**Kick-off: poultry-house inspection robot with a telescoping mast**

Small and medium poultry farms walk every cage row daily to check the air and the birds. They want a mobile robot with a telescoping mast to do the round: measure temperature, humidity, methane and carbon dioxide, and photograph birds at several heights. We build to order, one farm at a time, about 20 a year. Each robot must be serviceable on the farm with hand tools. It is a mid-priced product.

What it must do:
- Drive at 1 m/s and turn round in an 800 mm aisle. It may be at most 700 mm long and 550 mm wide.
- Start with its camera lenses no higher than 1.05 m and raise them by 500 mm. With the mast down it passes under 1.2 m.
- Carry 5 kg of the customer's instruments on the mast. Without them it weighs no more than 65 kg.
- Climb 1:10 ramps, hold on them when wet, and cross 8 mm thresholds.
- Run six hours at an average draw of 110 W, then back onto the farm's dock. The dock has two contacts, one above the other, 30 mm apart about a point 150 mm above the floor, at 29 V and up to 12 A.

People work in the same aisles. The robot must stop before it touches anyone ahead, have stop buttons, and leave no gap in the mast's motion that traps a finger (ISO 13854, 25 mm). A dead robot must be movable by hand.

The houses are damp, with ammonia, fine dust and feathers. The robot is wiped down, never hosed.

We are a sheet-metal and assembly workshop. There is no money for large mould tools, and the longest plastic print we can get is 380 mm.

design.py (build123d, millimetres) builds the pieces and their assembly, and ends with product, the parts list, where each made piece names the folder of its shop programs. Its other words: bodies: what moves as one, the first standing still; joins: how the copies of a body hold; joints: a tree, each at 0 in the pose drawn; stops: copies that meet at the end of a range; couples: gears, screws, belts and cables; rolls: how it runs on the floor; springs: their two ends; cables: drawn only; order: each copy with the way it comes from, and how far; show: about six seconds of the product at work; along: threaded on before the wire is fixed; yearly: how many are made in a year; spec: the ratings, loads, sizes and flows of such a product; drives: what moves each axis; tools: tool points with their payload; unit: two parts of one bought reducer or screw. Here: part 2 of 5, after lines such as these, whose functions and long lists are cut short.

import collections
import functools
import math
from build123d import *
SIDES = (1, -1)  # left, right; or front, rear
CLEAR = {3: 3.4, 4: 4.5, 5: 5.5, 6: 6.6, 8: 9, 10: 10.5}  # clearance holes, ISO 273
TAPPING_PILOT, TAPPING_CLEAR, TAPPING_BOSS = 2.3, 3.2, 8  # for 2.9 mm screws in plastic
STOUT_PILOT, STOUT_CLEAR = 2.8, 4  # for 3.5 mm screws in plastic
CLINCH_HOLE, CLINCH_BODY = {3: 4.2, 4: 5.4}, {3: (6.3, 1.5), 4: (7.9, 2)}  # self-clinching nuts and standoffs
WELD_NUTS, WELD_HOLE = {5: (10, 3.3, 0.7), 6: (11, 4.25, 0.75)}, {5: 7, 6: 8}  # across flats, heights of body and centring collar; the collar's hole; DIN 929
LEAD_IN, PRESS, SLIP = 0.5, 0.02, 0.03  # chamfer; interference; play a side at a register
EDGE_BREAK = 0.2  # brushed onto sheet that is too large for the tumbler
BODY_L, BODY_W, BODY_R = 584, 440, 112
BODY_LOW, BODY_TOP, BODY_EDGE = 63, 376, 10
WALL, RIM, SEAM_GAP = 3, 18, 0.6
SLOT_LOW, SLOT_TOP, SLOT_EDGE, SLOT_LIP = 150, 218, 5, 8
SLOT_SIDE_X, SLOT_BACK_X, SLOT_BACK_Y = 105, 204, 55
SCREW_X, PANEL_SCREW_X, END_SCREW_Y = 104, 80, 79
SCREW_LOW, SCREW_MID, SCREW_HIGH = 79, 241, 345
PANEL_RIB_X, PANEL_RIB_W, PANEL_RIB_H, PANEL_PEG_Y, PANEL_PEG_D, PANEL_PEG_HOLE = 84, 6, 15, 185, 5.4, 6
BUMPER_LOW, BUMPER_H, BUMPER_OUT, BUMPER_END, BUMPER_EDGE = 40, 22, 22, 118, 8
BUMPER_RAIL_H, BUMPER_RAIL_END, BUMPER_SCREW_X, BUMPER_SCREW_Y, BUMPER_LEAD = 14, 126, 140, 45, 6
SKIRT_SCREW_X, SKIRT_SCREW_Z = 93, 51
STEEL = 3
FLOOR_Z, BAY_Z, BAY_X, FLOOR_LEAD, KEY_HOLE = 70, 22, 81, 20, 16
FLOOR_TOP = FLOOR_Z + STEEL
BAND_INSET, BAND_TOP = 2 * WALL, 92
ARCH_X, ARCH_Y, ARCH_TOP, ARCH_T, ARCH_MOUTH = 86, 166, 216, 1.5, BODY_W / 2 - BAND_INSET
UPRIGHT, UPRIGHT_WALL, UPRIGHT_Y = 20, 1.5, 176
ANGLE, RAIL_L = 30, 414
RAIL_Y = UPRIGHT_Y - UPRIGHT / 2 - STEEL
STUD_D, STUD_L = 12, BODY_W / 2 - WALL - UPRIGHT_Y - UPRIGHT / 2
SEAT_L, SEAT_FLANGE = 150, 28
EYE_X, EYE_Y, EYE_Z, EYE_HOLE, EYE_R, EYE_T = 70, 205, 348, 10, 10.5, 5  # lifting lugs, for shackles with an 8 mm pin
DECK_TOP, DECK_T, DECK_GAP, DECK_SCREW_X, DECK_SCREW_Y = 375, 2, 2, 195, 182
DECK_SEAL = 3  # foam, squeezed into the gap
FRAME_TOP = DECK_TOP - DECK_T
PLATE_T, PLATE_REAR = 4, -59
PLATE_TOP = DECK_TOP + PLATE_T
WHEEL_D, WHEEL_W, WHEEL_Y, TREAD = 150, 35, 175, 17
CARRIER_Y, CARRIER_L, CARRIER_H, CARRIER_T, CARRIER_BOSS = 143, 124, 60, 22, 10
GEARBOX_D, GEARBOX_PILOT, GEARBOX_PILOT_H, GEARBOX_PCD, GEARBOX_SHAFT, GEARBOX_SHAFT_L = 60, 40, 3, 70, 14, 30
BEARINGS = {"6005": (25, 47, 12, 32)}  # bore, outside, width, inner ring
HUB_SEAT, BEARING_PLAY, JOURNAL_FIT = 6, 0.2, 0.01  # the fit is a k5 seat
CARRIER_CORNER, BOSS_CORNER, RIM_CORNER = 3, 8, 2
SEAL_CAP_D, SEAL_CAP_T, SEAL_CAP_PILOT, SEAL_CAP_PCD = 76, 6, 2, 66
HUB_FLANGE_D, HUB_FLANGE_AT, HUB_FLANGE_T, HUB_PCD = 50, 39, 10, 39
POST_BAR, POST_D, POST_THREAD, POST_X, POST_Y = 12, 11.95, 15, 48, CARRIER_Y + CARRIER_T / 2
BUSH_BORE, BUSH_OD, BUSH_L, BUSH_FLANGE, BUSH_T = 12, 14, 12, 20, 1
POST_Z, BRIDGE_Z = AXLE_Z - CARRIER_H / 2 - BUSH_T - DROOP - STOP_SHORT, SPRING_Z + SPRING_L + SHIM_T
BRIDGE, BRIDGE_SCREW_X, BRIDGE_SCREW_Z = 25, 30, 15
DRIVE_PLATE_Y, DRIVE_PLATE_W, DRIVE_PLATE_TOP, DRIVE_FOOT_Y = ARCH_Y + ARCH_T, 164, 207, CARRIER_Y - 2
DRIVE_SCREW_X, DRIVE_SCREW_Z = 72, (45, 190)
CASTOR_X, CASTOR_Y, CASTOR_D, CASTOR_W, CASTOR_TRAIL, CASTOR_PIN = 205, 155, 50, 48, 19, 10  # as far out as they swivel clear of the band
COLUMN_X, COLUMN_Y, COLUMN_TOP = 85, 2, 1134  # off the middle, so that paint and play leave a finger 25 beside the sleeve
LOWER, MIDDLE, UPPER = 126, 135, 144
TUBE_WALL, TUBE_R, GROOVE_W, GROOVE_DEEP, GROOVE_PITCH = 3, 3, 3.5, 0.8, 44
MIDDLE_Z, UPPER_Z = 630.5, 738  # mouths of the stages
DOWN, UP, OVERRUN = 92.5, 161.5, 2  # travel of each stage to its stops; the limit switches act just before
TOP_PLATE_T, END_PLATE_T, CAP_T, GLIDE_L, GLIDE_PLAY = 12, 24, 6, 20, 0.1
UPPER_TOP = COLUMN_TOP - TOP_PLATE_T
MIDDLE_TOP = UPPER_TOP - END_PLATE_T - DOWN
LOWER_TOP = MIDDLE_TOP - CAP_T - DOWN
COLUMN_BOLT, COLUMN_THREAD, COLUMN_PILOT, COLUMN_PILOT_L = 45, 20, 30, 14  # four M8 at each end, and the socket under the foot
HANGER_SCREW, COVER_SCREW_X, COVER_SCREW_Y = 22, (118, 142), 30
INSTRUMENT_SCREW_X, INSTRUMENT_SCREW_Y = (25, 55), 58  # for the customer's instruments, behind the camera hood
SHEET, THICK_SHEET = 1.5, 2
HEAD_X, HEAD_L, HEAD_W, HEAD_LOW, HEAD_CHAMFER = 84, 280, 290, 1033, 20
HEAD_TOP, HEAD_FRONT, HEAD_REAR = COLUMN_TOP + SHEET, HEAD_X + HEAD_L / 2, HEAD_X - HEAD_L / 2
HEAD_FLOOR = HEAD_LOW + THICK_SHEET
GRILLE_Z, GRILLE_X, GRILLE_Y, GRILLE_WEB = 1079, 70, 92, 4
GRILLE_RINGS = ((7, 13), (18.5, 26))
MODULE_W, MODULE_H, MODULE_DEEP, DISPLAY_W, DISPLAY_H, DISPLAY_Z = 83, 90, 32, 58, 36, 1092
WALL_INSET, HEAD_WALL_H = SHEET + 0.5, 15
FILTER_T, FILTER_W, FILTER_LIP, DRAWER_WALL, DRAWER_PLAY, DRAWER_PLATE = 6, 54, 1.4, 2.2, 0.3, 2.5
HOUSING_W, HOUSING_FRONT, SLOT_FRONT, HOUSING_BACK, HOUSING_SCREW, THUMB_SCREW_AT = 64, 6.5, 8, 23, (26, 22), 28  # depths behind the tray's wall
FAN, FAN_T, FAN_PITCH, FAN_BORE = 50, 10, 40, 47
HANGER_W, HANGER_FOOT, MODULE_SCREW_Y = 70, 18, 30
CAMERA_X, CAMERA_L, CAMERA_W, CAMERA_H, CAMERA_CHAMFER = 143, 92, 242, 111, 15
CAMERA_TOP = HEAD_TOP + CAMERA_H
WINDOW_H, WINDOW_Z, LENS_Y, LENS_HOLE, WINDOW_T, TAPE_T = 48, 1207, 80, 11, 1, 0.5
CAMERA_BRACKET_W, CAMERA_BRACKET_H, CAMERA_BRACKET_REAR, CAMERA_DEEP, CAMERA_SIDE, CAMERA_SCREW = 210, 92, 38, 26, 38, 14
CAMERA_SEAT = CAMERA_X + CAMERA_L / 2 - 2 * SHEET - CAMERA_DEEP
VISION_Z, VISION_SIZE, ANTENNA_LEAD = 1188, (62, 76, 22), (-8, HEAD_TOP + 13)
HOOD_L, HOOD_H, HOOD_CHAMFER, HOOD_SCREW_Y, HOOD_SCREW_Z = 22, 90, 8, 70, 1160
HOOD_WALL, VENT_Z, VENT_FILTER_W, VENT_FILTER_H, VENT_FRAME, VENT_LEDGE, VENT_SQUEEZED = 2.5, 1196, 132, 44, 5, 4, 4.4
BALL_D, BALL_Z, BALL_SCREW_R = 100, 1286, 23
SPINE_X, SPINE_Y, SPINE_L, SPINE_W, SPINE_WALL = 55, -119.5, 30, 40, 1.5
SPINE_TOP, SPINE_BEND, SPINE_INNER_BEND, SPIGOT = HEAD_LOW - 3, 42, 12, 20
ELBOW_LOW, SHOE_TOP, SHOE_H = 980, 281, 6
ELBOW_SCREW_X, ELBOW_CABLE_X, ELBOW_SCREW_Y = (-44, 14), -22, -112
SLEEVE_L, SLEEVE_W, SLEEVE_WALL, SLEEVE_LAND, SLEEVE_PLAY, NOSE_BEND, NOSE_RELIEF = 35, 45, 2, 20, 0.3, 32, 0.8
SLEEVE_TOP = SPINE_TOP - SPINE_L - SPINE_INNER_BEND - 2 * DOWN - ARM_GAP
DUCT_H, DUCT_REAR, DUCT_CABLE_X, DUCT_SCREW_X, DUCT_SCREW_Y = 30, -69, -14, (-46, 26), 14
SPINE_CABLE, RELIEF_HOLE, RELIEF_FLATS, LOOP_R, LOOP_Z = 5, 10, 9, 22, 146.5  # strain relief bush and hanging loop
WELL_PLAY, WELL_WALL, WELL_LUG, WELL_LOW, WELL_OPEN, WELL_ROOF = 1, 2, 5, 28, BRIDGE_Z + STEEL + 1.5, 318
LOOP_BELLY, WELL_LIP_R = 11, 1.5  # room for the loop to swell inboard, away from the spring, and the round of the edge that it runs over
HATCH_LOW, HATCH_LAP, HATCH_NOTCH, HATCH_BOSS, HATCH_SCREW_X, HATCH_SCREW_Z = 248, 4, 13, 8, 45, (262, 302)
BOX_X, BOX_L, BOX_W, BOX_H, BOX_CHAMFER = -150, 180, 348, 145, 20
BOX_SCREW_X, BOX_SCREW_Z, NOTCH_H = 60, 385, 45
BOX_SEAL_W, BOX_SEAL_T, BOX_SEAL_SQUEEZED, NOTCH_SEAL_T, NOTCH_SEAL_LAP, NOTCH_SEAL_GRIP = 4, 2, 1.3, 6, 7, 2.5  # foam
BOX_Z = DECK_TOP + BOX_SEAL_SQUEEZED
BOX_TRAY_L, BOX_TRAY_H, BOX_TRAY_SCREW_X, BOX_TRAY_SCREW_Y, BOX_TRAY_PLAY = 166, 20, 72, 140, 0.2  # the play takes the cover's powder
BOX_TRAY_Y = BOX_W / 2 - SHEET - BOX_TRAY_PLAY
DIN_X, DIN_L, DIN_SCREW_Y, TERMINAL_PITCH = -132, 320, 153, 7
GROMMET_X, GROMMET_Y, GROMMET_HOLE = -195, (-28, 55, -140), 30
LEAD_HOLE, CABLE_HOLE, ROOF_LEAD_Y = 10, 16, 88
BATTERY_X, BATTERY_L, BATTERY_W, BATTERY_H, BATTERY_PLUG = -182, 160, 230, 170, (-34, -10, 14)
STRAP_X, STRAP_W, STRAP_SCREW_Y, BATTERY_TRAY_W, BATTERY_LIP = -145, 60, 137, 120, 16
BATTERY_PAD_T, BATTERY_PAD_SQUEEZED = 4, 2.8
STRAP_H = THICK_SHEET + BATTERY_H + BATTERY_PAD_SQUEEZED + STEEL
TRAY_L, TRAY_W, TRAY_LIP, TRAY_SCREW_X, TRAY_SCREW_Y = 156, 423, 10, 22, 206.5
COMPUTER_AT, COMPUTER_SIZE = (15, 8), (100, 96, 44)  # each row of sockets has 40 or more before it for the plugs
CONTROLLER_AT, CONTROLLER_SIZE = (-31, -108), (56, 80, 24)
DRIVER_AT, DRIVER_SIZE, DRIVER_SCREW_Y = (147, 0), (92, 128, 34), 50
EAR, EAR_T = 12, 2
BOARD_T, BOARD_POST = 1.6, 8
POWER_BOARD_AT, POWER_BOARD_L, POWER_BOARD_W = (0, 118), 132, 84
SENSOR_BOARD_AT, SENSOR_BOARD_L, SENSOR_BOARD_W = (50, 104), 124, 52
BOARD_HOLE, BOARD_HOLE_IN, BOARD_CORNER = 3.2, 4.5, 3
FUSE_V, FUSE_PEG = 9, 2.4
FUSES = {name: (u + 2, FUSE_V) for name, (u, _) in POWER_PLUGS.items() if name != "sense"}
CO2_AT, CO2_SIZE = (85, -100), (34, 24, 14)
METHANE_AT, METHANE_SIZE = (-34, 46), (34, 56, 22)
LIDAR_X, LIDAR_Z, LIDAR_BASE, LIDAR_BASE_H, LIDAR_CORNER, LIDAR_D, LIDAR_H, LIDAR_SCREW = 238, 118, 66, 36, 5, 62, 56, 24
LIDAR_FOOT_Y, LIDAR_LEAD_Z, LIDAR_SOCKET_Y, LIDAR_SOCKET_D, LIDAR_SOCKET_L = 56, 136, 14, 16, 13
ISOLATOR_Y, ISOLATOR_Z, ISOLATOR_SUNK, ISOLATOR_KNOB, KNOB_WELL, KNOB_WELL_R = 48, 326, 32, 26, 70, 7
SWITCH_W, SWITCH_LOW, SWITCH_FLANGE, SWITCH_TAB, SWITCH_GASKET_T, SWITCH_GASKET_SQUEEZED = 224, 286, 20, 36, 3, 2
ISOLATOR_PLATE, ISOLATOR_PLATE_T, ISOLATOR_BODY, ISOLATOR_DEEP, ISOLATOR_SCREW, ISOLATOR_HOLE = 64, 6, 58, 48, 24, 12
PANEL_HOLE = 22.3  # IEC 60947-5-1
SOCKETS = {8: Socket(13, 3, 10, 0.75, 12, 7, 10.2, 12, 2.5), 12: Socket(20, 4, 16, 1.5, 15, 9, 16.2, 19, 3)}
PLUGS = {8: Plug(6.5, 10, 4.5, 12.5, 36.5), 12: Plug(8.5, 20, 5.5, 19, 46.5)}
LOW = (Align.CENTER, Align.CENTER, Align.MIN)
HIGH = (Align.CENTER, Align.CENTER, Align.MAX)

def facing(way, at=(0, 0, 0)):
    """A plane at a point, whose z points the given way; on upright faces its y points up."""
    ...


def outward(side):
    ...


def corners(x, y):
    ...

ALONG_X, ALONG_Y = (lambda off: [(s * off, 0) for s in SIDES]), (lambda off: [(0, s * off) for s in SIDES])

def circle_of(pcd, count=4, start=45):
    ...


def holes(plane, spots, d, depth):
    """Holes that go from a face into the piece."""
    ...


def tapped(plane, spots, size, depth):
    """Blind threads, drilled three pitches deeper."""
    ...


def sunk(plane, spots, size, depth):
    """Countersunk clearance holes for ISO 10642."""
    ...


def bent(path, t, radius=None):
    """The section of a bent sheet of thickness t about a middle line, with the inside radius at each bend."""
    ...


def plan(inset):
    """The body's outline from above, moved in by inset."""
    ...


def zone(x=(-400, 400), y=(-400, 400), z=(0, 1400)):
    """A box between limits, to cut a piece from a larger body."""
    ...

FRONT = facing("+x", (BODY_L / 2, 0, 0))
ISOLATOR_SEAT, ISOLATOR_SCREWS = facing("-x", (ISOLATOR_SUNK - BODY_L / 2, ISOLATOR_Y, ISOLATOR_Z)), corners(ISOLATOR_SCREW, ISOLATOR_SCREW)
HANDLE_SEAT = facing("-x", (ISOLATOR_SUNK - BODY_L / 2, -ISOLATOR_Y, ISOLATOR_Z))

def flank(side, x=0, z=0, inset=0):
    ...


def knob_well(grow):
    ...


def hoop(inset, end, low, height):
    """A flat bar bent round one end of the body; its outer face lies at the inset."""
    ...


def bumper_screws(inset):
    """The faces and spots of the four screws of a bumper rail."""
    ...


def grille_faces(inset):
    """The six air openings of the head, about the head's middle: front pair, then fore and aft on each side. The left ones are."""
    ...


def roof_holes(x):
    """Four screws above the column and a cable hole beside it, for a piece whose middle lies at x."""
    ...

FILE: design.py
def make_camera_hood():
    """Presses a filter onto the vents in the camera box's back, and breathes through a slot at each end."""
    width, spots = CAMERA_W - 6, [(s * HOOD_SCREW_Y, HOOD_SCREW_Z - HEAD_TOP) for s in SIDES]
    back, vent = facing("-x", (-HOOD_L, 0, 0)), facing("-x", (0, 0, VENT_Z - HEAD_TOP))
    with BuildPart() as hood:
        for mode, inset in ((Mode.ADD, 0), (Mode.SUBTRACT, HOOD_WALL)):
            with BuildSketch(back.offset(-inset)):
                half = [(width / 2 - inset, inset), (width / 2 - inset, HOOD_H - HOOD_CHAMFER - inset), (width / 2 - HOOD_CHAMFER - inset, HOOD_H - inset)]
                Polygon(*half, *[(-u, v) for u, v in half[::-1]], align=None)
            extrude(amount=inset - HOOD_L, mode=mode)
        with BuildSketch(Plane.XZ), Locations((-HOOD_L / 2 + 2, HOOD_H - 32)):
            RectangleRounded(11, 38, 2)
        extrude(amount=width, both=True, mode=Mode.SUBTRACT)
        with BuildSketch(vent):  # the filter's frame stands on two ribs, and the air passes between them
            Rectangle(VENT_FILTER_W + 2 * VENT_FRAME, VENT_FILTER_H + 2 * VENT_FRAME)
        extrude(amount=HOOD_L - HOOD_WALL)
        with BuildSketch(vent):
            Rectangle(VENT_FILTER_W, VENT_FILTER_H)
        extrude(amount=VENT_SQUEEZED, mode=Mode.SUBTRACT)
        with BuildSketch(vent.offset(VENT_SQUEEZED)):
            Rectangle(VENT_FILTER_W + 2 * VENT_FRAME, VENT_FILTER_H - 2 * VENT_LEDGE)
        extrude(amount=HOOD_L - HOOD_WALL - VENT_SQUEEZED, mode=Mode.SUBTRACT)
        add(holes(back, spots, 11, HOOD_L))
        add(holes(back, spots, CLEAR[4], HOOD_L), mode=Mode.SUBTRACT)
    return hood.part


def make_vent_filter():
    """The same washable foam as in the head. It is cut larger than its frame, and so comes off with the hood."""
    with BuildPart() as foam:
        with BuildSketch():
            Rectangle(VENT_FILTER_W + 2, VENT_FILTER_H + 2)
        extrude(amount=FILTER_T)
    return foam.part


def make_ball():
    """A hollow radome with a flat foot; z = 0 is its centre."""
    foot, spots = Plane.XY.offset(CAMERA_TOP - BALL_Z), circle_of(2 * BALL_SCREW_R, 3, 90)
    with BuildPart() as ball:
        Sphere(BALL_D / 2)
        Sphere(BALL_D / 2 - 2.5, mode=Mode.SUBTRACT)
        split(bisect_by=foot)
        with BuildSketch(foot):
            Circle(math.sqrt((BALL_D / 2 - 1) ** 2 - (CAMERA_TOP - BALL_Z) ** 2))
            Circle(BALL_SCREW_R - 5.5, mode=Mode.SUBTRACT)
        extrude(amount=2.5)
        add(holes(foot.offset(10), spots, TAPPING_BOSS, 10))
        add(holes(foot.offset(10), spots, TAPPING_PILOT, 10), mode=Mode.SUBTRACT)
    return ball.part


# ---------------------------------------------------------------- spine

SPINE_FRONT, SPINE_BACK = SPINE_X + SPINE_L / 2, SPINE_X - SPINE_L / 2
SPINE_SIDE = Plane.XZ.offset(-SPINE_Y)


def spigot(z, way):
    """The end of a print that is bonded into the spine tube."""
    with BuildPart(mode=Mode.PRIVATE) as plug:
        with BuildSketch(Plane.XY.offset(z)), Locations((SPINE_X, SPINE_Y)):
            RectangleRounded(SPINE_L - 2 * SPINE_WALL - 0.4, SPINE_W - 2 * SPINE_WALL - 0.4, 1)
        extrude(amount=way * SPIGOT)
        chamfer(plug.edges().group_by(Axis.Z)[-1 if way > 0 else 0], LEAD_IN)
    return plug.part


def make_spine_tube():
    with BuildPart() as tube:
        with BuildSketch():
            Rectangle(SPINE_L, SPINE_W)
            Rectangle(SPINE_L - 2 * SPINE_WALL, SPINE_W - 2 * SPINE_WALL, mode=Mode.SUBTRACT)
        extrude(amount=ELBOW_LOW - SHOE_TOP)
    return tube.part


def elbow_section(inset, low):
    rear, under = HEAD_REAR + inset, SPINE_TOP - SPINE_L + inset
    with BuildSketch(mode=Mode.PRIVATE) as section:
        Polygon((rear, under), (SPINE_BACK + inset, under), (SPINE_BACK + inset, low), (SPINE_FRONT - inset, low), (SPINE_FRONT - inset, SPINE_TOP - inset), (rear, SPINE_TOP - inset), align=None)
        fillet(section.vertices().sort_by_distance((SPINE_FRONT, SPINE_TOP, 0))[0], SPINE_BEND - inset)
        fillet(section.vertices().sort_by_distance((SPINE_BACK, under, 0))[0], SPINE_INNER_BEND + inset)
    return section.sketch


def make_spine_elbow():
    wall, top, spots = 3.6, Plane.XY.offset(HEAD_LOW), [(x, ELBOW_SCREW_Y) for x in ELBOW_SCREW_X]
    with BuildPart() as elbow:
        with BuildSketch(SPINE_SIDE):
            add(elbow_section(0, ELBOW_LOW))
        extrude(amount=SPINE_W / 2, both=True)
        add(spigot(ELBOW_LOW, -1))
        with BuildSketch(SPINE_SIDE):
            add(elbow_section(wall, ELBOW_LOW - SPIGOT))
        extrude(amount=SPINE_W / 2 - wall, both=True, mode=Mode.SUBTRACT)
        with BuildSketch(top), Locations((sum(ELBOW_SCREW_X) / 2, SPINE_Y + 4)):  # pad under the head
            RectangleRounded(ELBOW_SCREW_X[1] - ELBOW_SCREW_X[0] + 14, SPINE_W - 12, 4)
        extrude(amount=SPINE_TOP - HEAD_LOW)
        add(holes(top, spots, 11, 16))
        add(holes(top, spots, STOUT_PILOT, 16), mode=Mode.SUBTRACT)
        add(holes(top, [(ELBOW_CABLE_X, SPINE_Y)], CABLE_HOLE, 8), mode=Mode.SUBTRACT)
    return elbow.part


def relief_hole():
    with BuildSketch(mode=Mode.PRIVATE) as hole:
        Circle(RELIEF_HOLE / 2)
        Rectangle(RELIEF_HOLE + 1, RELIEF_FLATS, mode=Mode.INTERSECT)
    return hole.sketch


def make_spine_shoe():
    """Closes the spine tube's lower end, leads it into sleeve and well, and grips the cable."""
    sole = Plane((SPINE_X, SPINE_Y, SHOE_TOP - SHOE_H))
    with BuildPart() as shoe:
        with BuildSketch(sole):
            Rectangle(SPINE_L, SPINE_W)
        extrude(amount=SHOE_H)
        chamfer(shoe.edges().group_by(Axis.Z)[0], SHOE_H / 2)
        add(spigot(SHOE_TOP, 1))
        with BuildSketch(sole.offset(THICK_SHEET)):
            Rectangle(SPINE_L - 8, SPINE_W - 8)
        extrude(amount=SHOE_H + SPIGOT, mode=Mode.SUBTRACT)
        with BuildSketch(sole):
            add(relief_hole())
        extrude(amount=THICK_SHEET, mode=Mode.SUBTRACT)
    return shoe.part


DUCT_SCREWS = [(x, SPINE_Y + s * DUCT_SCREW_Y) for x in DUCT_SCREW_X for s in SIDES]


def make_deck_duct():
    """The spine's lying leg, its bend and its sleeve in one piece. The tube never leaves the sleeve, so no gap opens on the deck and no edge closes on it."""
    back, front, top = SPINE_X - SLEEVE_L / 2, SPINE_X + SLEEVE_L / 2, PLATE_TOP + DUCT_H
    foot = Plane((SPINE_X, SPINE_Y, PLATE_TOP))
    with BuildPart() as duct:
        with BuildSketch(SPINE_SIDE) as section:
            Polygon((DUCT_REAR, PLATE_TOP), (front, PLATE_TOP), (front, SLEEVE_TOP), (back, SLEEVE_TOP), (back, top), (DUCT_REAR, top), align=None)
            fillet(section.vertices().sort_by_distance((back, top, 0))[0], SPINE_INNER_BEND)
            fillet(section.vertices().sort_by_distance((front, PLATE_TOP, 0))[0], NOSE_BEND)
        extrude(amount=SLEEVE_W / 2, both=True)
        with BuildSketch(foot):  # the tube passes through the bend, so its round stands in relief on a closed corner
            Rectangle(SLEEVE_L - 2 * NOSE_RELIEF, SLEEVE_W - 2 * NOSE_RELIEF)
        extrude(amount=NOSE_BEND)
        for play, height in ((SLEEVE_PLAY, SLEEVE_TOP), ((SLEEVE_L - SPINE_L) / 2 - SLEEVE_WALL, SLEEVE_TOP - SLEEVE_LAND)):
            with BuildSketch(foot):
                Rectangle(SPINE_L + 2 * play, SPINE_W + 2 * play)
            extrude(amount=height - PLATE_TOP, mode=Mode.SUBTRACT)
        chamfer(duct.faces().sort_by(Axis.Z)[-1].inner_wires()[0].edges(), LEAD_IN)
        add(zone((DUCT_REAR, PLATE_REAR - 0.4), (SPINE_Y - SLEEVE_W / 2, SPINE_Y + SLEEVE_W / 2), (BOX_Z, PLATE_TOP)))  # its heels stand on the rear box's seal
        add(zone((DUCT_REAR, back - 1), (SPINE_Y - SLEEVE_W / 2 + WALL, SPINE_Y + SLEEVE_W / 2 - WALL), (BOX_Z, top - WALL)), mode=Mode.SUBTRACT)
        add(holes(Plane.XY.offset(top), DUCT_SCREWS, 12, DUCT_H))
        add(holes(facing("-z", (0, 0, PLATE_TOP)), [(x, -y) for x, y in DUCT_SCREWS], STOUT_PILOT, 16), mode=Mode.SUBTRACT)
    return duct.part


WELL_X, WELL_OUT, LOOP_Y = SPINE_L / 2 + WELL_PLAY + WELL_WALL, SPINE_W / 2 + WELL_PLAY + WELL_WALL, SPINE_Y + 2 * LOOP_R
WELL_IN, WELL_BACK = LOOP_Y + SPINE_CABLE / 2 + LOOP_BELLY + WELL_WALL, SPINE_X - WELL_X
HATCH_SEAT, HATCH_SCREWS = facing("-y", (HATCH_SCREW_X, SPINE_Y - WELL_OUT - HATCH_BOSS, 0)), [(0, z) for z in HATCH_SCREW_Z]


def make_cable_well():
    """Takes the spine tube below the deck, and keeps the loop of the head's cable in one plane. Its lugs lie between seat and column plate."""
    with BuildPart() as well:
        for mode, wall in ((Mode.ADD, 0), (Mode.SUBTRACT, WELL_WALL)):
            x = (SPINE_X - WELL_X + wall, SPINE_X + WELL_X - wall)
            add(zone(x, (SPINE_Y - WELL_OUT + wall, SPINE_Y + WELL_OUT - wall), (WELL_LOW, DECK_TOP)), mode=mode)
            add(zone(x, (SPINE_Y, WELL_IN - wall), (WELL_LOW, WELL_ROOF - wall)), mode=mode)
        add(zone(y=(-400, SPINE_Y - WELL_OUT + WELL_WALL), z=(0, WELL_OPEN)), mode=Mode.SUBTRACT)  # room for the spring
        fillet(well.edges().filter_by(Axis.X).sort_by_distance((SPINE_X, SPINE_Y - SPINE_W / 2, WELL_OPEN))[0], WELL_LIP_R)
        with BuildSketch(Plane((SPINE_X, SPINE_Y, FRAME_TOP))), Locations(*ALONG_X(WELL_X + WELL_LUG / 2)):
            Rectangle(WELL_LUG, 2 * WELL_OUT)
        extrude(amount=DECK_T)
        # The hatch in its back runs on as a notch in the roof, so the cable is laid in from the side
        add(zone((WELL_BACK, SPINE_X), (SPINE_Y - SPINE_W / 2 + HATCH_LAP, LOOP_Y + HATCH_NOTCH / 2), (HATCH_LOW, WELL_ROOF - WELL_WALL)), mode=Mode.SUBTRACT)
        add(zone((WELL_BACK, SPINE_X + HATCH_NOTCH / 2), (LOOP_Y - HATCH_NOTCH / 2, LOOP_Y + HATCH_NOTCH / 2), (HATCH_LOW, WELL_ROOF)), mode=Mode.SUBTRACT)
        add(holes(HATCH_SEAT, HATCH_SCREWS, TAPPING_BOSS, HATCH_BOSS))
        add(holes(HATCH_SEAT, HATCH_SCREWS, TAPPING_PILOT, HATCH_BOSS + WELL_WALL), mode=Mode.SUBTRACT)
    return well.part


def make_well_cover():
    """Shuts the hatch and grips the head's cable, which enters its tongue through a slot. It is reached through the right side panel's opening."""
    back, seat, low, top = WELL_BACK - WELL_WALL, HATCH_SEAT.origin.Y, HATCH_LOW - HATCH_LAP, WELL_ROOF + WELL_WALL
    with BuildPart() as cover:
        add(zone((back, WELL_BACK), (seat, WELL_IN), (low, top)))
        add(zone((back, HATCH_SCREW_X + 6), (seat - WELL_WALL, seat), (low, top)))
        add(zone((back, SPINE_X + HATCH_NOTCH / 2 + HATCH_LAP), (LOOP_Y - HATCH_NOTCH, WELL_IN), (WELL_ROOF, top)))
        with BuildSketch(Plane((SPINE_X, LOOP_Y, top))):
            add(relief_hole())
            Rectangle(WELL_X, SPINE_CABLE, align=(Align.MIN, Align.CENTER))
        extrude(amount=-WELL_WALL, mode=Mode.SUBTRACT)
        add(holes(HATCH_SEAT.offset(WELL_WALL), HATCH_SCREWS, TAPPING_CLEAR, WELL_WALL), mode=Mode.SUBTRACT)
    return cover.part


# ---------------------------------------------------------------- column and deck

COLUMN_BOLTS = corners(COLUMN_BOLT, COLUMN_BOLT)


def column_stage(size, length, top_t, inner=None, outer=None, glide_from=0):
    """A stage of the bought column, with three grooves in each face. Its glides run on the stages inside and outside it, and meet theirs at the end of the stroke."""
    bore = size - 2 * TUBE_WALL
    with BuildPart(mode=Mode.PRIVATE) as stage:
        with BuildSketch():
            RectangleRounded(size, size, TUBE_R)
            with PolarLocations(size / 2, 4), GridLocations(0, GROOVE_PITCH, 1, 3):
                Rectangle(2 * GROOVE_DEEP, GROOVE_W, mode=Mode.SUBTRACT)
        extrude(amount=length)
        if outer:
            with BuildSketch(Plane.XY.offset(glide_from)):
                RectangleRounded(outer - 2 * TUBE_WALL - GLIDE_PLAY, outer - 2 * TUBE_WALL - GLIDE_PLAY, TUBE_R)
            extrude(amount=length - glide_from)
        floor = GLIDE_L if inner else END_PLATE_T
        with BuildSketch(Plane.XY.offset(floor)):
            RectangleRounded(bore, bore, 1)
        extrude(amount=length - top_t - floor, mode=Mode.SUBTRACT)
        if inner:
            with BuildSketch():
                RectangleRounded(inner + GLIDE_PLAY, inner + GLIDE_PLAY, TUBE_R)
            extrude(amount=GLIDE_L, mode=Mode.SUBTRACT)
    return stage.part


def make_lower_tube():
    """Holds the motor, the brake and the screws; its socket lies in the pilot under its foot."""
    with BuildPart() as tube:
        add(column_stage(LOWER, LOWER_TOP - PLATE_TOP, CAP_T, outer=MIDDLE, glide_from=MIDDLE_Z + GLIDE_L + UP - PLATE_TOP))
        Cylinder(COLUMN_PILOT / 2, COLUMN_PILOT_L, align=HIGH)
        chamfer(tube.edges().group_by(Axis.Z)[0], 2 * LEAD_IN)
        with Locations((0, 0, -COLUMN_PILOT_L)):
            Box(16, 10, 2, align=LOW, mode=Mode.SUBTRACT)
        add(holes(facing("-z"), COLUMN_BOLTS, 8, END_PLATE_T), mode=Mode.SUBTRACT)
    return tube.part


def make_middle_tube():
    with BuildPart() as tube:
        add(column_stage(MIDDLE, MIDDLE_TOP - MIDDLE_Z, CAP_T, inner=LOWER, outer=UPPER, glide_from=UPPER_Z + GLIDE_L + UP - MIDDLE_Z))
    return tube.part


def make_upper_tube():
    length = UPPER_TOP - UPPER_Z
    with BuildPart() as tube:
        add(column_stage(UPPER, length, END_PLATE_T, inner=MIDDLE))
        add(holes(Plane.XY.offset(length), COLUMN_BOLTS, 8, COLUMN_THREAD), mode=Mode.SUBTRACT)
    return tube.part


def tube_face(size, way, z):
    return facing(way, (0, 0, z)).offset(size / 2)


COVER_SCREWS, TOP_THREAD = [(x - COLUMN_X, s * COVER_SCREW_Y) for x in COVER_SCREW_X for s in SIDES], 12
INSTRUMENT_SCREWS = [(x - COLUMN_X, s * INSTRUMENT_SCREW_Y) for x in INSTRUMENT_SCREW_X for s in SIDES]


def make_top_plate():
    """Bolted on the column."""
    top = Plane.XY.offset(TOP_PLATE_T)
    with BuildPart() as plate:
        with BuildSketch():
            RectangleRounded(UPPER, UPPER, TUBE_R)
            with Locations((-15, 0)):
                RectangleRounded(64, 56, 10, mode=Mode.SUBTRACT)
        extrude(amount=TOP_PLATE_T)
        add([sunk(top, COLUMN_BOLTS, 8, TOP_PLATE_T), holes(top, COVER_SCREWS + INSTRUMENT_SCREWS, 5, TOP_PLATE_T)], mode=Mode.SUBTRACT)
        add([tapped(tube_face(UPPER, way, TOP_PLATE_T / 2), ALONG_X(HANGER_SCREW), 5, TOP_THREAD) for way in ("+x", "-x")], mode=Mode.SUBTRACT)
    return plate.part


def column_holes(x=0):
    """What passes through the column plate, the deck and the seat alike, for a piece whose middle lies at x."""
    with BuildSketch(mode=Mode.PRIVATE) as pattern:
        with Locations((COLUMN_X - x, COLUMN_Y)):
            Circle(COLUMN_PILOT / 2 + 0.5)
            with Locations(*COLUMN_BOLTS):
                Circle(CLEAR[8] / 2)
    return pattern.sketch


def duct_holes(socket_hole):
    with BuildSketch(mode=Mode.PRIVATE) as pattern:
        with Locations((DUCT_CABLE_X, SPINE_Y)):
            Circle(socket_hole / 2)
        with Locations(*DUCT_SCREWS):
            Circle(STOUT_CLEAR / 2)
    return pattern.sketch


def make_column_plate():
    with BuildPart() as plate:
        with BuildSketch():
            with Locations(((PLATE_REAR + HEAD_FRONT) / 2, 0)):
                RectangleRounded(HEAD_FRONT - PLATE_REAR, HEAD_W, 2)
            add([column_holes(), duct_holes(2 * SOCKETS[8].nut)], mode=Mode.SUBTRACT)
            with Locations((SPINE_X, SPINE_Y)):
                RectangleRounded(SPINE_L + 2 * WELL_PLAY, SPINE_W + 2 * WELL_PLAY, WELL_PLAY, mode=Mode.SUBTRACT)
        extrude(amount=PLATE_T)
    return plate.part


BOX_TRAY_SCREWS = [(BOX_X + u, v) for u, v in corners(BOX_TRAY_SCREW_X, BOX_TRAY_SCREW_Y)]


def make_deck():
    with BuildPart() as deck:
        with BuildSketch():
            add(plan(RIM + DECK_GAP))
            add([column_holes(), duct_holes(SOCKETS[8].hole)], mode=Mode.SUBTRACT)
            with Locations((SPINE_X, SPINE_Y)):
                RectangleRounded(2 * (WELL_X + WELL_LUG) + 1, 2 * WELL_OUT + 1, 0.5, mode=Mode.SUBTRACT)
            with Locations(*corners(DECK_SCREW_X, DECK_SCREW_Y)):
                Circle(CLEAR[5] / 2, mode=Mode.SUBTRACT)
            with Locations(*BOX_TRAY_SCREWS):
                Circle(CLINCH_HOLE[4] / 2, mode=Mode.SUBTRACT)
            with Locations(*[(GROMMET_X, y) for y in GROMMET_Y]):
                Circle(GROMMET_HOLE / 2, mode=Mode.SUBTRACT)
            with Locations((DIN_X, 0)):  # lightening window under the rear box
                RectangleRounded(56, DIN_L, 10, mode=Mode.SUBTRACT)
        extrude(amount=DECK_T)
    return deck.part


def make_deck_seal():
    """A strip round the deck's edge, which the shells' rim squeezes."""
    with BuildPart() as seal:
        with BuildSketch():
            add(plan(RIM + DECK_GAP - DECK_SEAL))
            add(plan(RIM + DECK_GAP), mode=Mode.SUBTRACT)
        extrude(amount=DECK_SEAL / 2, both=True)
    return seal.part


SWITCH_X = ISOLATOR_SEAT.origin.X
DOCK_SEAT, SONAR_SEAT = (facing(outward(s), (SWITCH_X + SWITCH_TAB / 2 + THICK_SHEET, s * SWITCH_W / 2, SWITCH_LOW + SWITCH_TAB / 2)) for s in SIDES)
SPINE_SEAT = facing("-z", (DUCT_CABLE_X, SPINE_Y, FRAME_TOP))


def make_switch_panel():
    """Welded under the deck, above the battery's way out. It carries the isolator and the brake handle, and in its tabs the sockets for the rear shell's leads."""
    t = THICK_SHEET
    x, y, z = SWITCH_X + t / 2, SWITCH_W / 2 - t / 2, FRAME_TOP - t / 2
    with BuildPart() as panel:
        with BuildSketch(Plane.XZ):
            add(bent([(x, SWITCH_LOW), (x, z), (SWITCH_X + SWITCH_FLANGE, z)], t))
        extrude(amount=ISOLATOR_Y + KNOB_WELL / 2 + 10, both=True)
        with BuildSketch(Plane.XY.offset(SWITCH_LOW)):
            add(bent([(SWITCH_X + SWITCH_TAB, -y), (x, -y), (x, y), (SWITCH_X + SWITCH_TAB, y)], t))
        extrude(amount=SWITCH_TAB)
        for seat, d in ((ISOLATOR_SEAT, ISOLATOR_HOLE), (HANDLE_SEAT, PANEL_HOLE), (DOCK_SEAT, SOCKETS[12].hole), (SONAR_SEAT, SOCKETS[8].hole)):
            add(holes(seat, [(0, 0)], d, t), mode=Mode.SUBTRACT)
        add(holes(ISOLATOR_SEAT, ISOLATOR_SCREWS, CLEAR[4], t), mode=Mode.SUBTRACT)
    return panel.part


def make_switch_gasket():
    """Closed-cell foam on the switch panel, which a collar of the rear shell presses into."""
    with BuildPart() as gasket:
        with BuildSketch():
            add(knob_well(WALL + 2))
            add(knob_well(-2), mode=Mode.SUBTRACT)
        extrude(amount=SWITCH_GASKET_T)
    return gasket.part


# ---------------------------------------------------------------- inside the head

FAN_SCREWS = [(s * FAN_PITCH / 2, s * FAN_PITCH / 2) for s in SIDES]
# Four fans blow in through foam, about 5 litres a second, which changes the head's air in a second. It leaves by the two aft grilles and
# by every gap, so no dust comes in there. A housing's z = 0 is the outside of the tray's wall, and its y = 0 the middle of the grille.
INTAKES = grille_faces(WALL_INSET)[:4]
HOUSING_SOLE, DRAWER_W, DRAWER_T = HEAD_FLOOR - GRILLE_Z, FILTER_W + 2 * DRAWER_WALL, FILTER_T + FILTER_LIP
HOUSING_SCREWS, THUMB_SCREW = [(s * HOUSING_SCREW[0], HOUSING_SCREW[1]) for s in SIDES], [(0, THUMB_SCREW_AT)]
HOUSING_FLOOR = Plane((0, HOUSING_SOLE, 0), x_dir=(1, 0, 0), z_dir=(0, 1, 0))
HOUSING_UNDER = Plane((0, HOUSING_SOLE, 0), x_dir=(-1, 0, 0), z_dir=(0, -1, 0))
MODULE_SCREWS = [(HEAD_FRONT - MODULE_DEEP - EAR / 2, s * MODULE_SCREW_Y) for s in SIDES]


def ear_spots(at, size):
    return [(at[0], at[1] + s * (size[1] + EAR) / 2) for s in SIDES]


def board_spots(at, length, width):
    return [(at[0] + u, at[1] + v) for u, v in corners(length / 2 - BOARD_HOLE_IN, width / 2 - BOARD_HOLE_IN)]


HEAD_STUDS = ear_spots(CO2_AT, CO2_SIZE) + MODULE_SCREWS + ear_spots(METHANE_AT, METHANE_SIZE)
SENSOR_BOARD_POSTS = board_spots(SENSOR_BOARD_AT, SENSOR_BOARD_L, SENSOR_BOARD_W)
POWER_BOARD_POSTS = board_spots(POWER_BOARD_AT, POWER_BOARD_L, POWER_BOARD_W)


def drawer_room():
    """The slot that a filter drawer slides in, from below."""
    x = DRAWER_W / 2 + DRAWER_PLAY
    return zone((-x, x), (HOUSING_SOLE - THICK_SHEET, x), (-SLOT_FRONT - DRAWER_T - 2 * DRAWER_PLAY, -SLOT_FRONT))


def make_head_tray():
    """The head's floor, with a low rim inside the cover."""
    t = THICK_SHEET
    x, y, rear = HEAD_L / 2 - WALL_INSET - t / 2, HEAD_W / 2 - WALL_INSET - t / 2, SHEET + 0.5 - HEAD_L / 2
    floor = Plane((-HEAD_X, 0, t))
    with BuildPart() as tray:
        with BuildSketch(Plane.YZ.offset(rear)):
            add(bent([(-y, HEAD_WALL_H), (-y, t / 2), (y, t / 2), (y, HEAD_WALL_H)], t))
        extrude(amount=x - 1.5 * t - 1 - rear)
        with BuildSketch(Plane.XZ):
            add(bent([(0, t / 2), (x, t / 2), (x, HEAD_WALL_H)], t))
        extrude(amount=y - 1.5 * t - 1, both=True)
        add(zone((HEAD_L / 2 - MODULE_DEEP - 0.5, 200), (-MODULE_W / 2 - 0.5, MODULE_W / 2 + 0.5)), mode=Mode.SUBTRACT)
        with BuildSketch(floor), Locations((COLUMN_X, COLUMN_Y)):
            RectangleRounded(UPPER + 1, UPPER + 1, TUBE_R)
        extrude(amount=-t, mode=Mode.SUBTRACT)
        with Locations(*INTAKES):
            add([drawer_room(), holes(HOUSING_FLOOR, HOUSING_SCREWS, TAPPING_CLEAR, t), holes(HOUSING_FLOOR, THUMB_SCREW, CLINCH_HOLE[3], t)], mode=Mode.SUBTRACT)
        add([holes(floor, SENSOR_BOARD_POSTS, CLINCH_HOLE[3], t), holes(floor, HEAD_STUDS, 3, t)], mode=Mode.SUBTRACT)
        add(holes(floor, [(u, ELBOW_SCREW_Y) for u in ELBOW_SCREW_X], STOUT_CLEAR, t), mode=Mode.SUBTRACT)
        with BuildSketch(floor), Locations((ELBOW_CABLE_X, SPINE_Y)):
            add(relief_hole())
        extrude(amount=-t, mode=Mode.SUBTRACT)
    return tray.part


def make_head_hanger():
    """Hangs the head's floor from the top of the column; x = 0 is the tube's face."""
    t, height = THICK_SHEET, COLUMN_TOP - HEAD_FLOOR
    with BuildPart() as hanger:
        with BuildSketch(Plane.XZ):
            add(bent([(HANGER_FOOT, t / 2), (t / 2, t / 2), (t / 2, height - 0.5)], t))
        extrude(amount=HANGER_W / 2, both=True)
        add(holes(facing("+x", (t, 0, height - TOP_PLATE_T / 2)), ALONG_X(HANGER_SCREW), CLEAR[5], t), mode=Mode.SUBTRACT)
    return hanger.part


def make_fan_housing():
    """Leads the air from a grille through the filter to the fan on its back."""
    grille, back = 2 * GRILLE_RINGS[-1][1], facing("-z", (0, 0, -HOUSING_BACK))
    with BuildPart() as housing:
        add(zone((-HOUSING_W / 2, HOUSING_W / 2), (HOUSING_SOLE, HOUSING_W / 2), (-HOUSING_BACK, -HOUSING_FRONT)))
        Cylinder(grille / 2 + 2, HOUSING_FRONT, align=HIGH)
        add(holes(HOUSING_UNDER, HOUSING_SCREWS, TAPPING_BOSS, 14))
        add([drawer_room(), holes(Plane.XY, [(0, 0)], grille, SLOT_FRONT), holes(back, [(0, 0)], FAN_BORE, HOUSING_BACK - SLOT_FRONT)], mode=Mode.SUBTRACT)
        add([holes(back, [(u, -v) for u, v in FAN_SCREWS], TAPPING_PILOT, HOUSING_BACK - SLOT_FRONT), holes(HOUSING_UNDER, HOUSING_SCREWS, TAPPING_PILOT, 11)], mode=Mode.SUBTRACT)
    return housing.part


DRAWER_FACE = Plane.XY.offset(-SLOT_FRONT - DRAWER_PLAY)


def make_filter_drawer():
    """Comes out under the head when its thumb screw is undone."""
    under = HOUSING_FLOOR.offset(-THICK_SHEET)
    with BuildPart() as drawer:
        with BuildSketch(DRAWER_FACE), Locations((0, DRAWER_W / 2)):
            Rectangle(DRAWER_W, DRAWER_W / 2 - HOUSING_SOLE + THICK_SHEET, align=(Align.CENTER, Align.MAX))
        extrude(amount=-DRAWER_T)
        chamfer(drawer.edges().group_by(Axis.Y)[-1], LEAD_IN)
        with BuildSketch(DRAWER_FACE):
            Rectangle(FILTER_W, FILTER_W)
        extrude(amount=-FILTER_T, mode=Mode.SUBTRACT)
        with BuildSketch(DRAWER_FACE), GridLocations(FILTER_W / 2 - 1, FILTER_W / 2 - 1, 2, 2):  # a cross backs the foam
            Rectangle(FILTER_W / 2 - 3, FILTER_W / 2 - 3)
        extrude(amount=-DRAWER_T, mode=Mode.SUBTRACT)
        with BuildSketch(under):
            with Locations((0, SLOT_FRONT + DRAWER_PLAY + DRAWER_T / 2)):
                RectangleRounded(HOUSING_W, DRAWER_T + 6, 2)
            with Locations((0, THUMB_SCREW_AT - 6)):
                SlotCenterToCenter(12, 16, rotation=90)
        extrude(amount=-DRAWER_PLATE)
        add(holes(under, THUMB_SCREW, CLEAR[3], DRAWER_PLATE), mode=Mode.SUBTRACT)
    return drawer.part


def make_air_filter():
    """Washable open-cell foam of 30 pores an inch, which costs about 6 Pa."""
    with BuildPart() as foam:
        with BuildSketch():
            Rectangle(FILTER_W, FILTER_W)
        extrude(amount=FILTER_T)
    return foam.part


CAMERA_SCREWS = [(s * LENS_Y + e * CAMERA_SCREW, WINDOW_Z + e * CAMERA_SCREW) for s in SIDES for e in SIDES]
VISION_SCREWS = [(v, VISION_Z) for _, v in ear_spots((0, 0), VISION_SIZE)]


def make_camera_bracket():
    t, rear, front = THICK_SHEET, SHEET - CAMERA_L / 2, CAMERA_SEAT - CAMERA_X
    with BuildPart() as bracket:
        with BuildSketch(Plane.XZ):
            add(bent([(rear + t / 2, CAMERA_BRACKET_REAR), (rear + t / 2, t / 2), (front - t / 2, t / 2), (front - t / 2, CAMERA_BRACKET_H)], t))
        extrude(amount=CAMERA_BRACKET_W / 2, both=True)
        with BuildSketch():
            add(roof_holes(CAMERA_X))
        extrude(amount=t, mode=Mode.SUBTRACT)
        face = facing("+x", (front, 0, -HEAD_TOP))
        add([holes(face, CAMERA_SCREWS, CLEAR[3], t), holes(face, VISION_SCREWS, CLINCH_HOLE[3], t)], mode=Mode.SUBTRACT)
        add(holes(face, [ANTENNA_LEAD], LEAD_HOLE, t), mode=Mode.SUBTRACT)
        add(holes(facing("-x", (rear, 0, HOOD_SCREW_Z - HEAD_TOP)), ALONG_X(HOOD_SCREW_Y), CLINCH_HOLE[4], t), mode=Mode.SUBTRACT)
    return bracket.part

# ---------------------------------------------------------------- frame

TRAY_SCREWS = corners(TRAY_SCREW_X, TRAY_SCREW_Y)
DRIVE_SCREWS = [(s * DRIVE_SCREW_X, z) for s in SIDES for z in DRIVE_SCREW_Z]
DRIVER_SCREWS = [(DRIVER_AT[0], DRIVER_AT[1] + s * DRIVER_SCREW_Y) for s in SIDES]
STRAP_SCREWS = [(STRAP_X, s * STRAP_SCREW_Y) for s in SIDES]
LIDAR_FEET = [(LIDAR_X, s * LIDAR_FOOT_Y) for s in SIDES]


def make_floor():
    """One plate that dips between the wheels to make the drive bay. A key reaches the column's screws through four holes; two plugs and the motor driver then shut them."""
    x, high, low = BAY_X - STEEL / 2, FLOOR_Z + STEEL / 2, BAY_Z + STEEL / 2
    top = Plane.XY.offset(FLOOR_TOP)
    with BuildPart() as floor:
        with BuildSketch(Plane.XZ):
            add(bent([(-BODY_L / 2, high), (-x, high), (-x, low), (x, low), (x, high), (BODY_L / 2, high)], STEEL))
        extrude(amount=BODY_W / 2, both=True)
        with BuildSketch():
            add(plan(BAND_INSET + STEEL))
            for width, y in ((2 * ARCH_X, ARCH_Y), (CARRIER_L + 2, DRIVE_FOOT_Y - 1)):
                with Locations(*ALONG_Y(y + 50)):
                    Rectangle(width, 100, mode=Mode.SUBTRACT)
            with Locations((COLUMN_X, COLUMN_Y)), Locations(*COLUMN_BOLTS):
                Circle(KEY_HOLE / 2, mode=Mode.SUBTRACT)
        extrude(amount=FLOOR_TOP, mode=Mode.INTERSECT)
        add([holes(top, corners(CASTOR_X, CASTOR_Y), CLEAR[10], STEEL), holes(top, corners(SCREW_X, UPRIGHT_Y), 6, STEEL)], mode=Mode.SUBTRACT)
        add([holes(top, LIDAR_FEET, 4, STEEL), holes(top, DRIVER_SCREWS, CLEAR[4], STEEL), holes(top, STRAP_SCREWS, WELD_HOLE[6], STEEL)], mode=Mode.SUBTRACT)
        add(holes(top, ALONG_X(BODY_L / 2 - FLOOR_LEAD), LEAD_HOLE, STEEL), mode=Mode.SUBTRACT)  # bumper leads
    return floor.part


def make_wheel_arch():
    """Drawn for the left side: a pan that parts the wheel from the electronics. The drive plate closes its window, and the side panel its mouth."""
    t, seam = ARCH_T, 0.6
    x, y, z = ARCH_X - t / 2, ARCH_Y + t / 2, ARCH_TOP - t / 2
    with BuildPart() as arch:
        with BuildSketch(Plane.XY.offset(BAY_Z)):
            add(bent([(-x, ARCH_MOUTH), (-x, y), (x, y), (x, ARCH_MOUTH)], t))
        extrude(amount=ARCH_TOP - BAY_Z - 3 * t)
        with BuildSketch(Plane.YZ):
            add(bent([(y, BAY_Z), (y, z), (ARCH_MOUTH, z)], t))
        extrude(amount=ARCH_X - 3 * t, both=True)
        lap = (ARCH_Y + 3 * t, ARCH_MOUTH)  # the roof closes over the sides; its seams are welded, but drawn open
        add(zone((-ARCH_X, ARCH_X), lap, (ARCH_TOP - t, ARCH_TOP)))
        add([zone(sorted((s * ARCH_X, s * (ARCH_X - t))), lap, (FLOOR_Z, ARCH_TOP - t - seam)) for s in SIDES])
        with BuildSketch(Plane.YZ):
            Polygon((ARCH_Y + 8, BAY_Z), (ARCH_MOUTH, BAY_Z), (ARCH_MOUTH, BODY_LOW), align=None)
        extrude(amount=ARCH_X, both=True, mode=Mode.SUBTRACT)
        add(zone((-CARRIER_L / 2 - 1, CARRIER_L / 2 + 1), z=(0, BRIDGE_Z + BRIDGE + 1.5)), mode=Mode.SUBTRACT)
        add([holes(facing("+y", (0, DRIVE_PLATE_Y, 0)), DRIVE_SCREWS, WELD_HOLE[5], t), holes(Plane.XY.offset(ARCH_TOP), TRAY_SCREWS[::2], WELD_HOLE[5], t)], mode=Mode.SUBTRACT)
    return arch.part


def rolled_band():
    with BuildPart(mode=Mode.PRIVATE) as band:
        add(hoop(BAND_INSET, ARCH_X, BUMPER_LOW, BAND_TOP - BUMPER_LOW))
        end = FRONT.offset(-BAND_INSET)
        add(holes(end, [(s * END_SCREW_Y, SCREW_LOW) for s in SIDES], 4, STEEL), mode=Mode.SUBTRACT)
        add([holes(flank(s, x, z, BAND_INSET), [(0, 0)], 4, STEEL) for s in SIDES for x, z in ((SCREW_X, SCREW_LOW), (SKIRT_SCREW_X, SKIRT_SCREW_Z))], mode=Mode.SUBTRACT)
        add([holes(face, spots, 3, STEEL) for face, spots in bumper_screws(BAND_INSET)], mode=Mode.SUBTRACT)
        add(holes(end, [(0, BUMPER_LOW + BUMPER_H / 2)], BUMPER_LEAD, STEEL), mode=Mode.SUBTRACT)
    return band.part


def make_band():
    with BuildPart() as band:
        add(rolled_band())
        chamfer([e for end in (0, -1) for e in band.edges().group_by(Axis.Z)[end] if e.length > 2 * STEEL], EDGE_BREAK)
    return band.part


UPRIGHT_L = FRAME_TOP - STEEL - FLOOR_TOP


def make_upright():
    with BuildPart() as tube:
        with BuildSketch():
            RectangleRounded(UPRIGHT, UPRIGHT, 2 * UPRIGHT_WALL)
            RectangleRounded(UPRIGHT - 2 * UPRIGHT_WALL, UPRIGHT - 2 * UPRIGHT_WALL, UPRIGHT_WALL, mode=Mode.SUBTRACT)
        extrude(amount=UPRIGHT_L)
    return tube.part


def angle_bar(leg, length, spots, d):
    """Stock angle along x, with its heel on the axis and holes in its lying leg."""
    with BuildPart(mode=Mode.PRIVATE) as bar:
        with BuildSketch(Plane.YZ):
            Polygon((0, 0), (leg, 0), (leg, STEEL), (STEEL, STEEL), (STEEL, leg), (0, leg), align=None)
        extrude(amount=length / 2, both=True)
        add(holes(Plane.XY.offset(STEEL), spots, d, STEEL), mode=Mode.SUBTRACT)
    return bar.part


RAIL_HOLES, RAIL_PEG_HOLES = ([(s * x, y - RAIL_Y) for s in SIDES] for x, y in ((DECK_SCREW_X, DECK_SCREW_Y), (PANEL_RIB_X, PANEL_PEG_Y)))


def make_top_rail():
    with BuildPart() as bar:
        add(angle_bar(ANGLE, RAIL_L, RAIL_HOLES, WELD_HOLE[5]))
        add(holes(Plane.XY.offset(STEEL), RAIL_PEG_HOLES, PANEL_PEG_HOLE, STEEL), mode=Mode.SUBTRACT)
    return bar.part


def make_lifting_lug():
    """Welded into a top rail, behind a side panel. Its eye lies outside the deck's edge and, once the customer's instruments are off, above the centre of mass of the lowered robot,
    so four slings from a spreader 600 wide lift it level, and clear of deck, shells and head."""
    heel, under = RAIL_Y + STEEL, FRAME_TOP - STEEL
    with BuildPart() as lug:
        with BuildSketch() as flat:
            Polygon((heel, under), (heel, FRAME_TOP - ANGLE), (RAIL_Y + ANGLE, EYE_Z - EYE_R), (EYE_Y + EYE_R, EYE_Z - EYE_R), (EYE_Y + EYE_R, EYE_Z + EYE_R * 0.6),
                    (RAIL_Y + ANGLE, under), align=None)
            fillet(flat.vertices().group_by(Axis.X)[-1], EYE_R)
            chamfer(flat.vertices().sort_by_distance((heel, under, 0))[0], STEEL)  # clears the angle's root
            with Locations((EYE_Y, EYE_Z)):
                Circle(EYE_HOLE / 2, mode=Mode.SUBTRACT)
        extrude(amount=EYE_T)
    return lug.part


STUD_THREAD = 10


def make_shell_stud():
    with BuildPart() as stud:
        Cylinder(STUD_D / 2, STUD_L, align=LOW)
        chamfer(stud.edges().group_by(Axis.Z)[-1], LEAD_IN)
        add(tapped(Plane.XY.offset(STUD_L), [(0, 0)], 4, STUD_THREAD), mode=Mode.SUBTRACT)
    return stud.part


def make_column_seat():
    """A channel between the top rails, under the column; z = 0 is its top."""
    x = SEAT_L / 2 - STEEL / 2
    with BuildPart() as seat:
        with BuildSketch(Plane.XZ):
            add(bent([(-x, -SEAT_FLANGE), (-x, -STEEL / 2), (x, -STEEL / 2), (x, -SEAT_FLANGE)], STEEL))
        extrude(amount=RAIL_Y, both=True)
        with BuildSketch():
            add(column_holes(COLUMN_X))
            with Locations((SPINE_X - COLUMN_X, WELL_IN + 0.5)):
                RectangleRounded(2 * WELL_X + 1, WELL_IN - SPINE_Y + WELL_OUT + HATCH_BOSS + 1, 0.5, align=(Align.CENTER, Align.MAX))
            with Locations(*[(x - COLUMN_X, y) for x, y in DUCT_SCREWS[2:]]):
                Circle(4)
        extrude(amount=-STEEL, mode=Mode.SUBTRACT)
    return seat.part


def make_battery_tray():
    t, x = THICK_SHEET, BATTERY_L / 2 + THICK_SHEET + 1.5
    with BuildPart() as tray:
        with BuildSketch(Plane.XZ):
            add(bent([(-x, BATTERY_LIP), (-x, t / 2), (x, t / 2), (x, BATTERY_LIP)], t))
        extrude(amount=BATTERY_TRAY_W / 2, both=True)
    return tray.part


def hat(half, height, foot, width, t):
    """A hat-shaped bracket across y, of this inside half width and this height over all."""
    side = [(foot, t / 2), (half + t / 2, t / 2), (half + t / 2, height - t / 2)]
    with BuildPart(mode=Mode.PRIVATE) as bracket:
        with BuildSketch(Plane.YZ):
            add(bent([*side, *[(-u, v) for u, v in side[::-1]]], t))
        extrude(amount=width / 2, both=True)
    return bracket.part


def make_battery_strap():
    with BuildPart() as strap:
        add(hat(BATTERY_W / 2 + STEEL, STRAP_H, STRAP_SCREW_Y + 11, STRAP_W, STEEL))
        add(holes(Plane.XY.offset(STEEL), ALONG_Y(STRAP_SCREW_Y), CLEAR[6], STEEL), mode=Mode.SUBTRACT)
    return strap.part


def make_battery_pad():
    """Foam that the strap squeezes onto the pack."""
    with BuildPart() as pad:
        with BuildSketch():
            Rectangle(STRAP_W - 10, BATTERY_W - 20)
        extrude(amount=BATTERY_PAD_T)
    return pad.part


LIDAR_WALL_X = SLOT_BACK_X - WALL - 0.5


def make_lidar_bracket():
    """Its upright wall closes the notch that lets the shells pass over the lidar. The lidar's sockets reach through it, so their plugs stand free behind it."""
    t, height, wall = THICK_SHEET, LIDAR_Z - FLOOR_TOP, LIDAR_WALL_X - LIDAR_X
    with BuildPart() as bracket:
        add(hat(LIDAR_BASE / 2 + 5, height, LIDAR_FOOT_Y + 9, LIDAR_BASE, t))
        with BuildSketch(Plane.XZ):
            add(bent([(0, height - t / 2), (wall - t / 2, height - t / 2), (wall - t / 2, SLOT_TOP - 2 - FLOOR_TOP)], t))
        extrude(amount=LIDAR_BASE / 2, both=True)
        add(zone((wall - t, wall), (2 - SLOT_BACK_Y, SLOT_BACK_Y - 2), (LIDAR_LEAD_Z - FLOOR_TOP, SLOT_TOP - 2 - FLOOR_TOP)))
        with BuildSketch(facing("+x", (wall, 0, LIDAR_LEAD_Z - FLOOR_TOP))):
            SlotCenterToCenter(2 * LIDAR_SOCKET_Y, PLUGS[12].ring + 1)
        extrude(amount=-t, mode=Mode.SUBTRACT)
        add(holes(Plane.XY.offset(t), ALONG_Y(LIDAR_FOOT_Y), CLEAR[4], t), mode=Mode.SUBTRACT)
        add(holes(Plane.XY.offset(height), corners(LIDAR_SCREW, LIDAR_SCREW), CLEAR[4], t), mode=Mode.SUBTRACT)
    return bracket.part


TRAY_UNIT_SCREWS = ear_spots(COMPUTER_AT, COMPUTER_SIZE) + ear_spots(CONTROLLER_AT, CONTROLLER_SIZE)


def make_electronics_tray():
    """A drawer on the two wheel arches, which comes out to the left."""
    t, top = THICK_SHEET, Plane.XY.offset(THICK_SHEET)
    with BuildPart() as tray:
        with BuildSketch(Plane.XZ):
            add(bent([(TRAY_L / 2, t / 2), (t / 2 - TRAY_L / 2, t / 2), (t / 2 - TRAY_L / 2, TRAY_LIP)], t))
        extrude(amount=TRAY_W / 2, both=True)
        add(zone((SPINE_X - WELL_X - 2, 400), (-400, WELL_IN + 2)), mode=Mode.SUBTRACT)
        add([holes(top, TRAY_SCREWS, CLEAR[5], t), holes(top, TRAY_UNIT_SCREWS + POWER_BOARD_POSTS, CLINCH_HOLE[3], t)], mode=Mode.SUBTRACT)
    return tray.part


def make_box_tray():
    """Carries the rail inside the rear box, takes the box's four screws, and backs the wall with the stop button."""
    t, y = THICK_SHEET, BOX_TRAY_Y
    top = Plane((-BOX_X, 0, t))
    with BuildPart() as tray:
        with BuildSketch(Plane.YZ.offset(BOX_SEAL_W - BOX_L / 2)):
            add(bent([(t / 2 - y, BOX_TRAY_H), (t / 2 - y, t / 2), (y - t / 2, t / 2), (y - t / 2, BOX_TRAY_H)], t))
        extrude(amount=BOX_TRAY_L)
        add([holes(top, BOX_TRAY_SCREWS, CLEAR[4], t), holes(top, [(DIN_X, s * DIN_SCREW_Y) for s in SIDES], CLINCH_HOLE[4], t)], mode=Mode.SUBTRACT)
        add(holes(top, [(GROMMET_X, v) for v in GROMMET_Y], GROMMET_HOLE + 10, t), mode=Mode.SUBTRACT)
        add([holes(facing(outward(s), (0, s * y, BOX_SCREW_Z - DECK_TOP)), ALONG_X(BOX_SCREW_X), CLINCH_HOLE[3], t) for s in SIDES], mode=Mode.SUBTRACT)
    return tray.part


def circuit_board(length, width):
    with BuildPart(mode=Mode.PRIVATE) as board:
        with BuildSketch():
            RectangleRounded(length, width, BOARD_CORNER)
            with Locations(*board_spots((0, 0), length, width)):
                Circle(BOARD_HOLE / 2, mode=Mode.SUBTRACT)
        extrude(amount=BOARD_T)
    return board.part


def make_power_board():
    with BuildPart() as board:
        add(circuit_board(POWER_BOARD_L, POWER_BOARD_W))
        add(holes(Plane.XY.offset(BOARD_T), FUSES.values(), FUSE_PEG, BOARD_T), mode=Mode.SUBTRACT)
    return board.part


def make_sensor_board():
    with BuildPart() as board:
        add(circuit_board(SENSOR_BOARD_L, SENSOR_BOARD_W))
    return board.part


# ---------------------------------------------------------------- drive modules; z runs outward from the carrier's inner face, y is up

CARRIER_FACE = CARRIER_T + CARRIER_BOSS
HUB_SHOULDER = HUB_SEAT + 2 * BEARINGS["6005"][2]
HUB_FACE = HUB_FLANGE_AT + HUB_FLANGE_T
WHEEL_IN = WHEEL_Y - CARRIER_Y
RIM_R = WHEEL_D / 2 - TREAD
CARRIER_THREAD = 10


def make_carrier():
    outside, inside = Plane.XY.offset(CARRIER_FACE), facing("-z")
    with BuildPart() as carrier:
        with BuildSketch():
            RectangleRounded(CARRIER_L, CARRIER_H, CARRIER_CORNER)
        extrude(amount=CARRIER_T)
        with BuildSketch():
            RectangleRounded(CARRIER_H, CARRIER_H, BOSS_CORNER)
        extrude(amount=CARRIER_FACE)
        add([holes(outside, [(0, 0)], BEARINGS["6005"][1], CARRIER_FACE - HUB_SEAT), holes(outside, [(0, 0)], GEARBOX_PILOT, CARRIER_FACE)], mode=Mode.SUBTRACT)
        chamfer([e for end in (0, -1) for e in carrier.edges().group_by(Axis.Z)[end] if e.is_closed], LEAD_IN)
        add([tapped(inside, circle_of(GEARBOX_PCD), 5, CARRIER_THREAD), tapped(outside, circle_of(SEAL_CAP_PCD), 4, CARRIER_THREAD)], mode=Mode.SUBTRACT)
        add(holes(facing("+y", (0, CARRIER_H / 2, CARRIER_T / 2)), ALONG_X(POST_X), BUSH_OD, CARRIER_H), mode=Mode.SUBTRACT)
        chamfer([e for end in (0, -1) for e in carrier.edges().group_by(Axis.Y)[end] if e.is_closed], LEAD_IN)
    return carrier.part
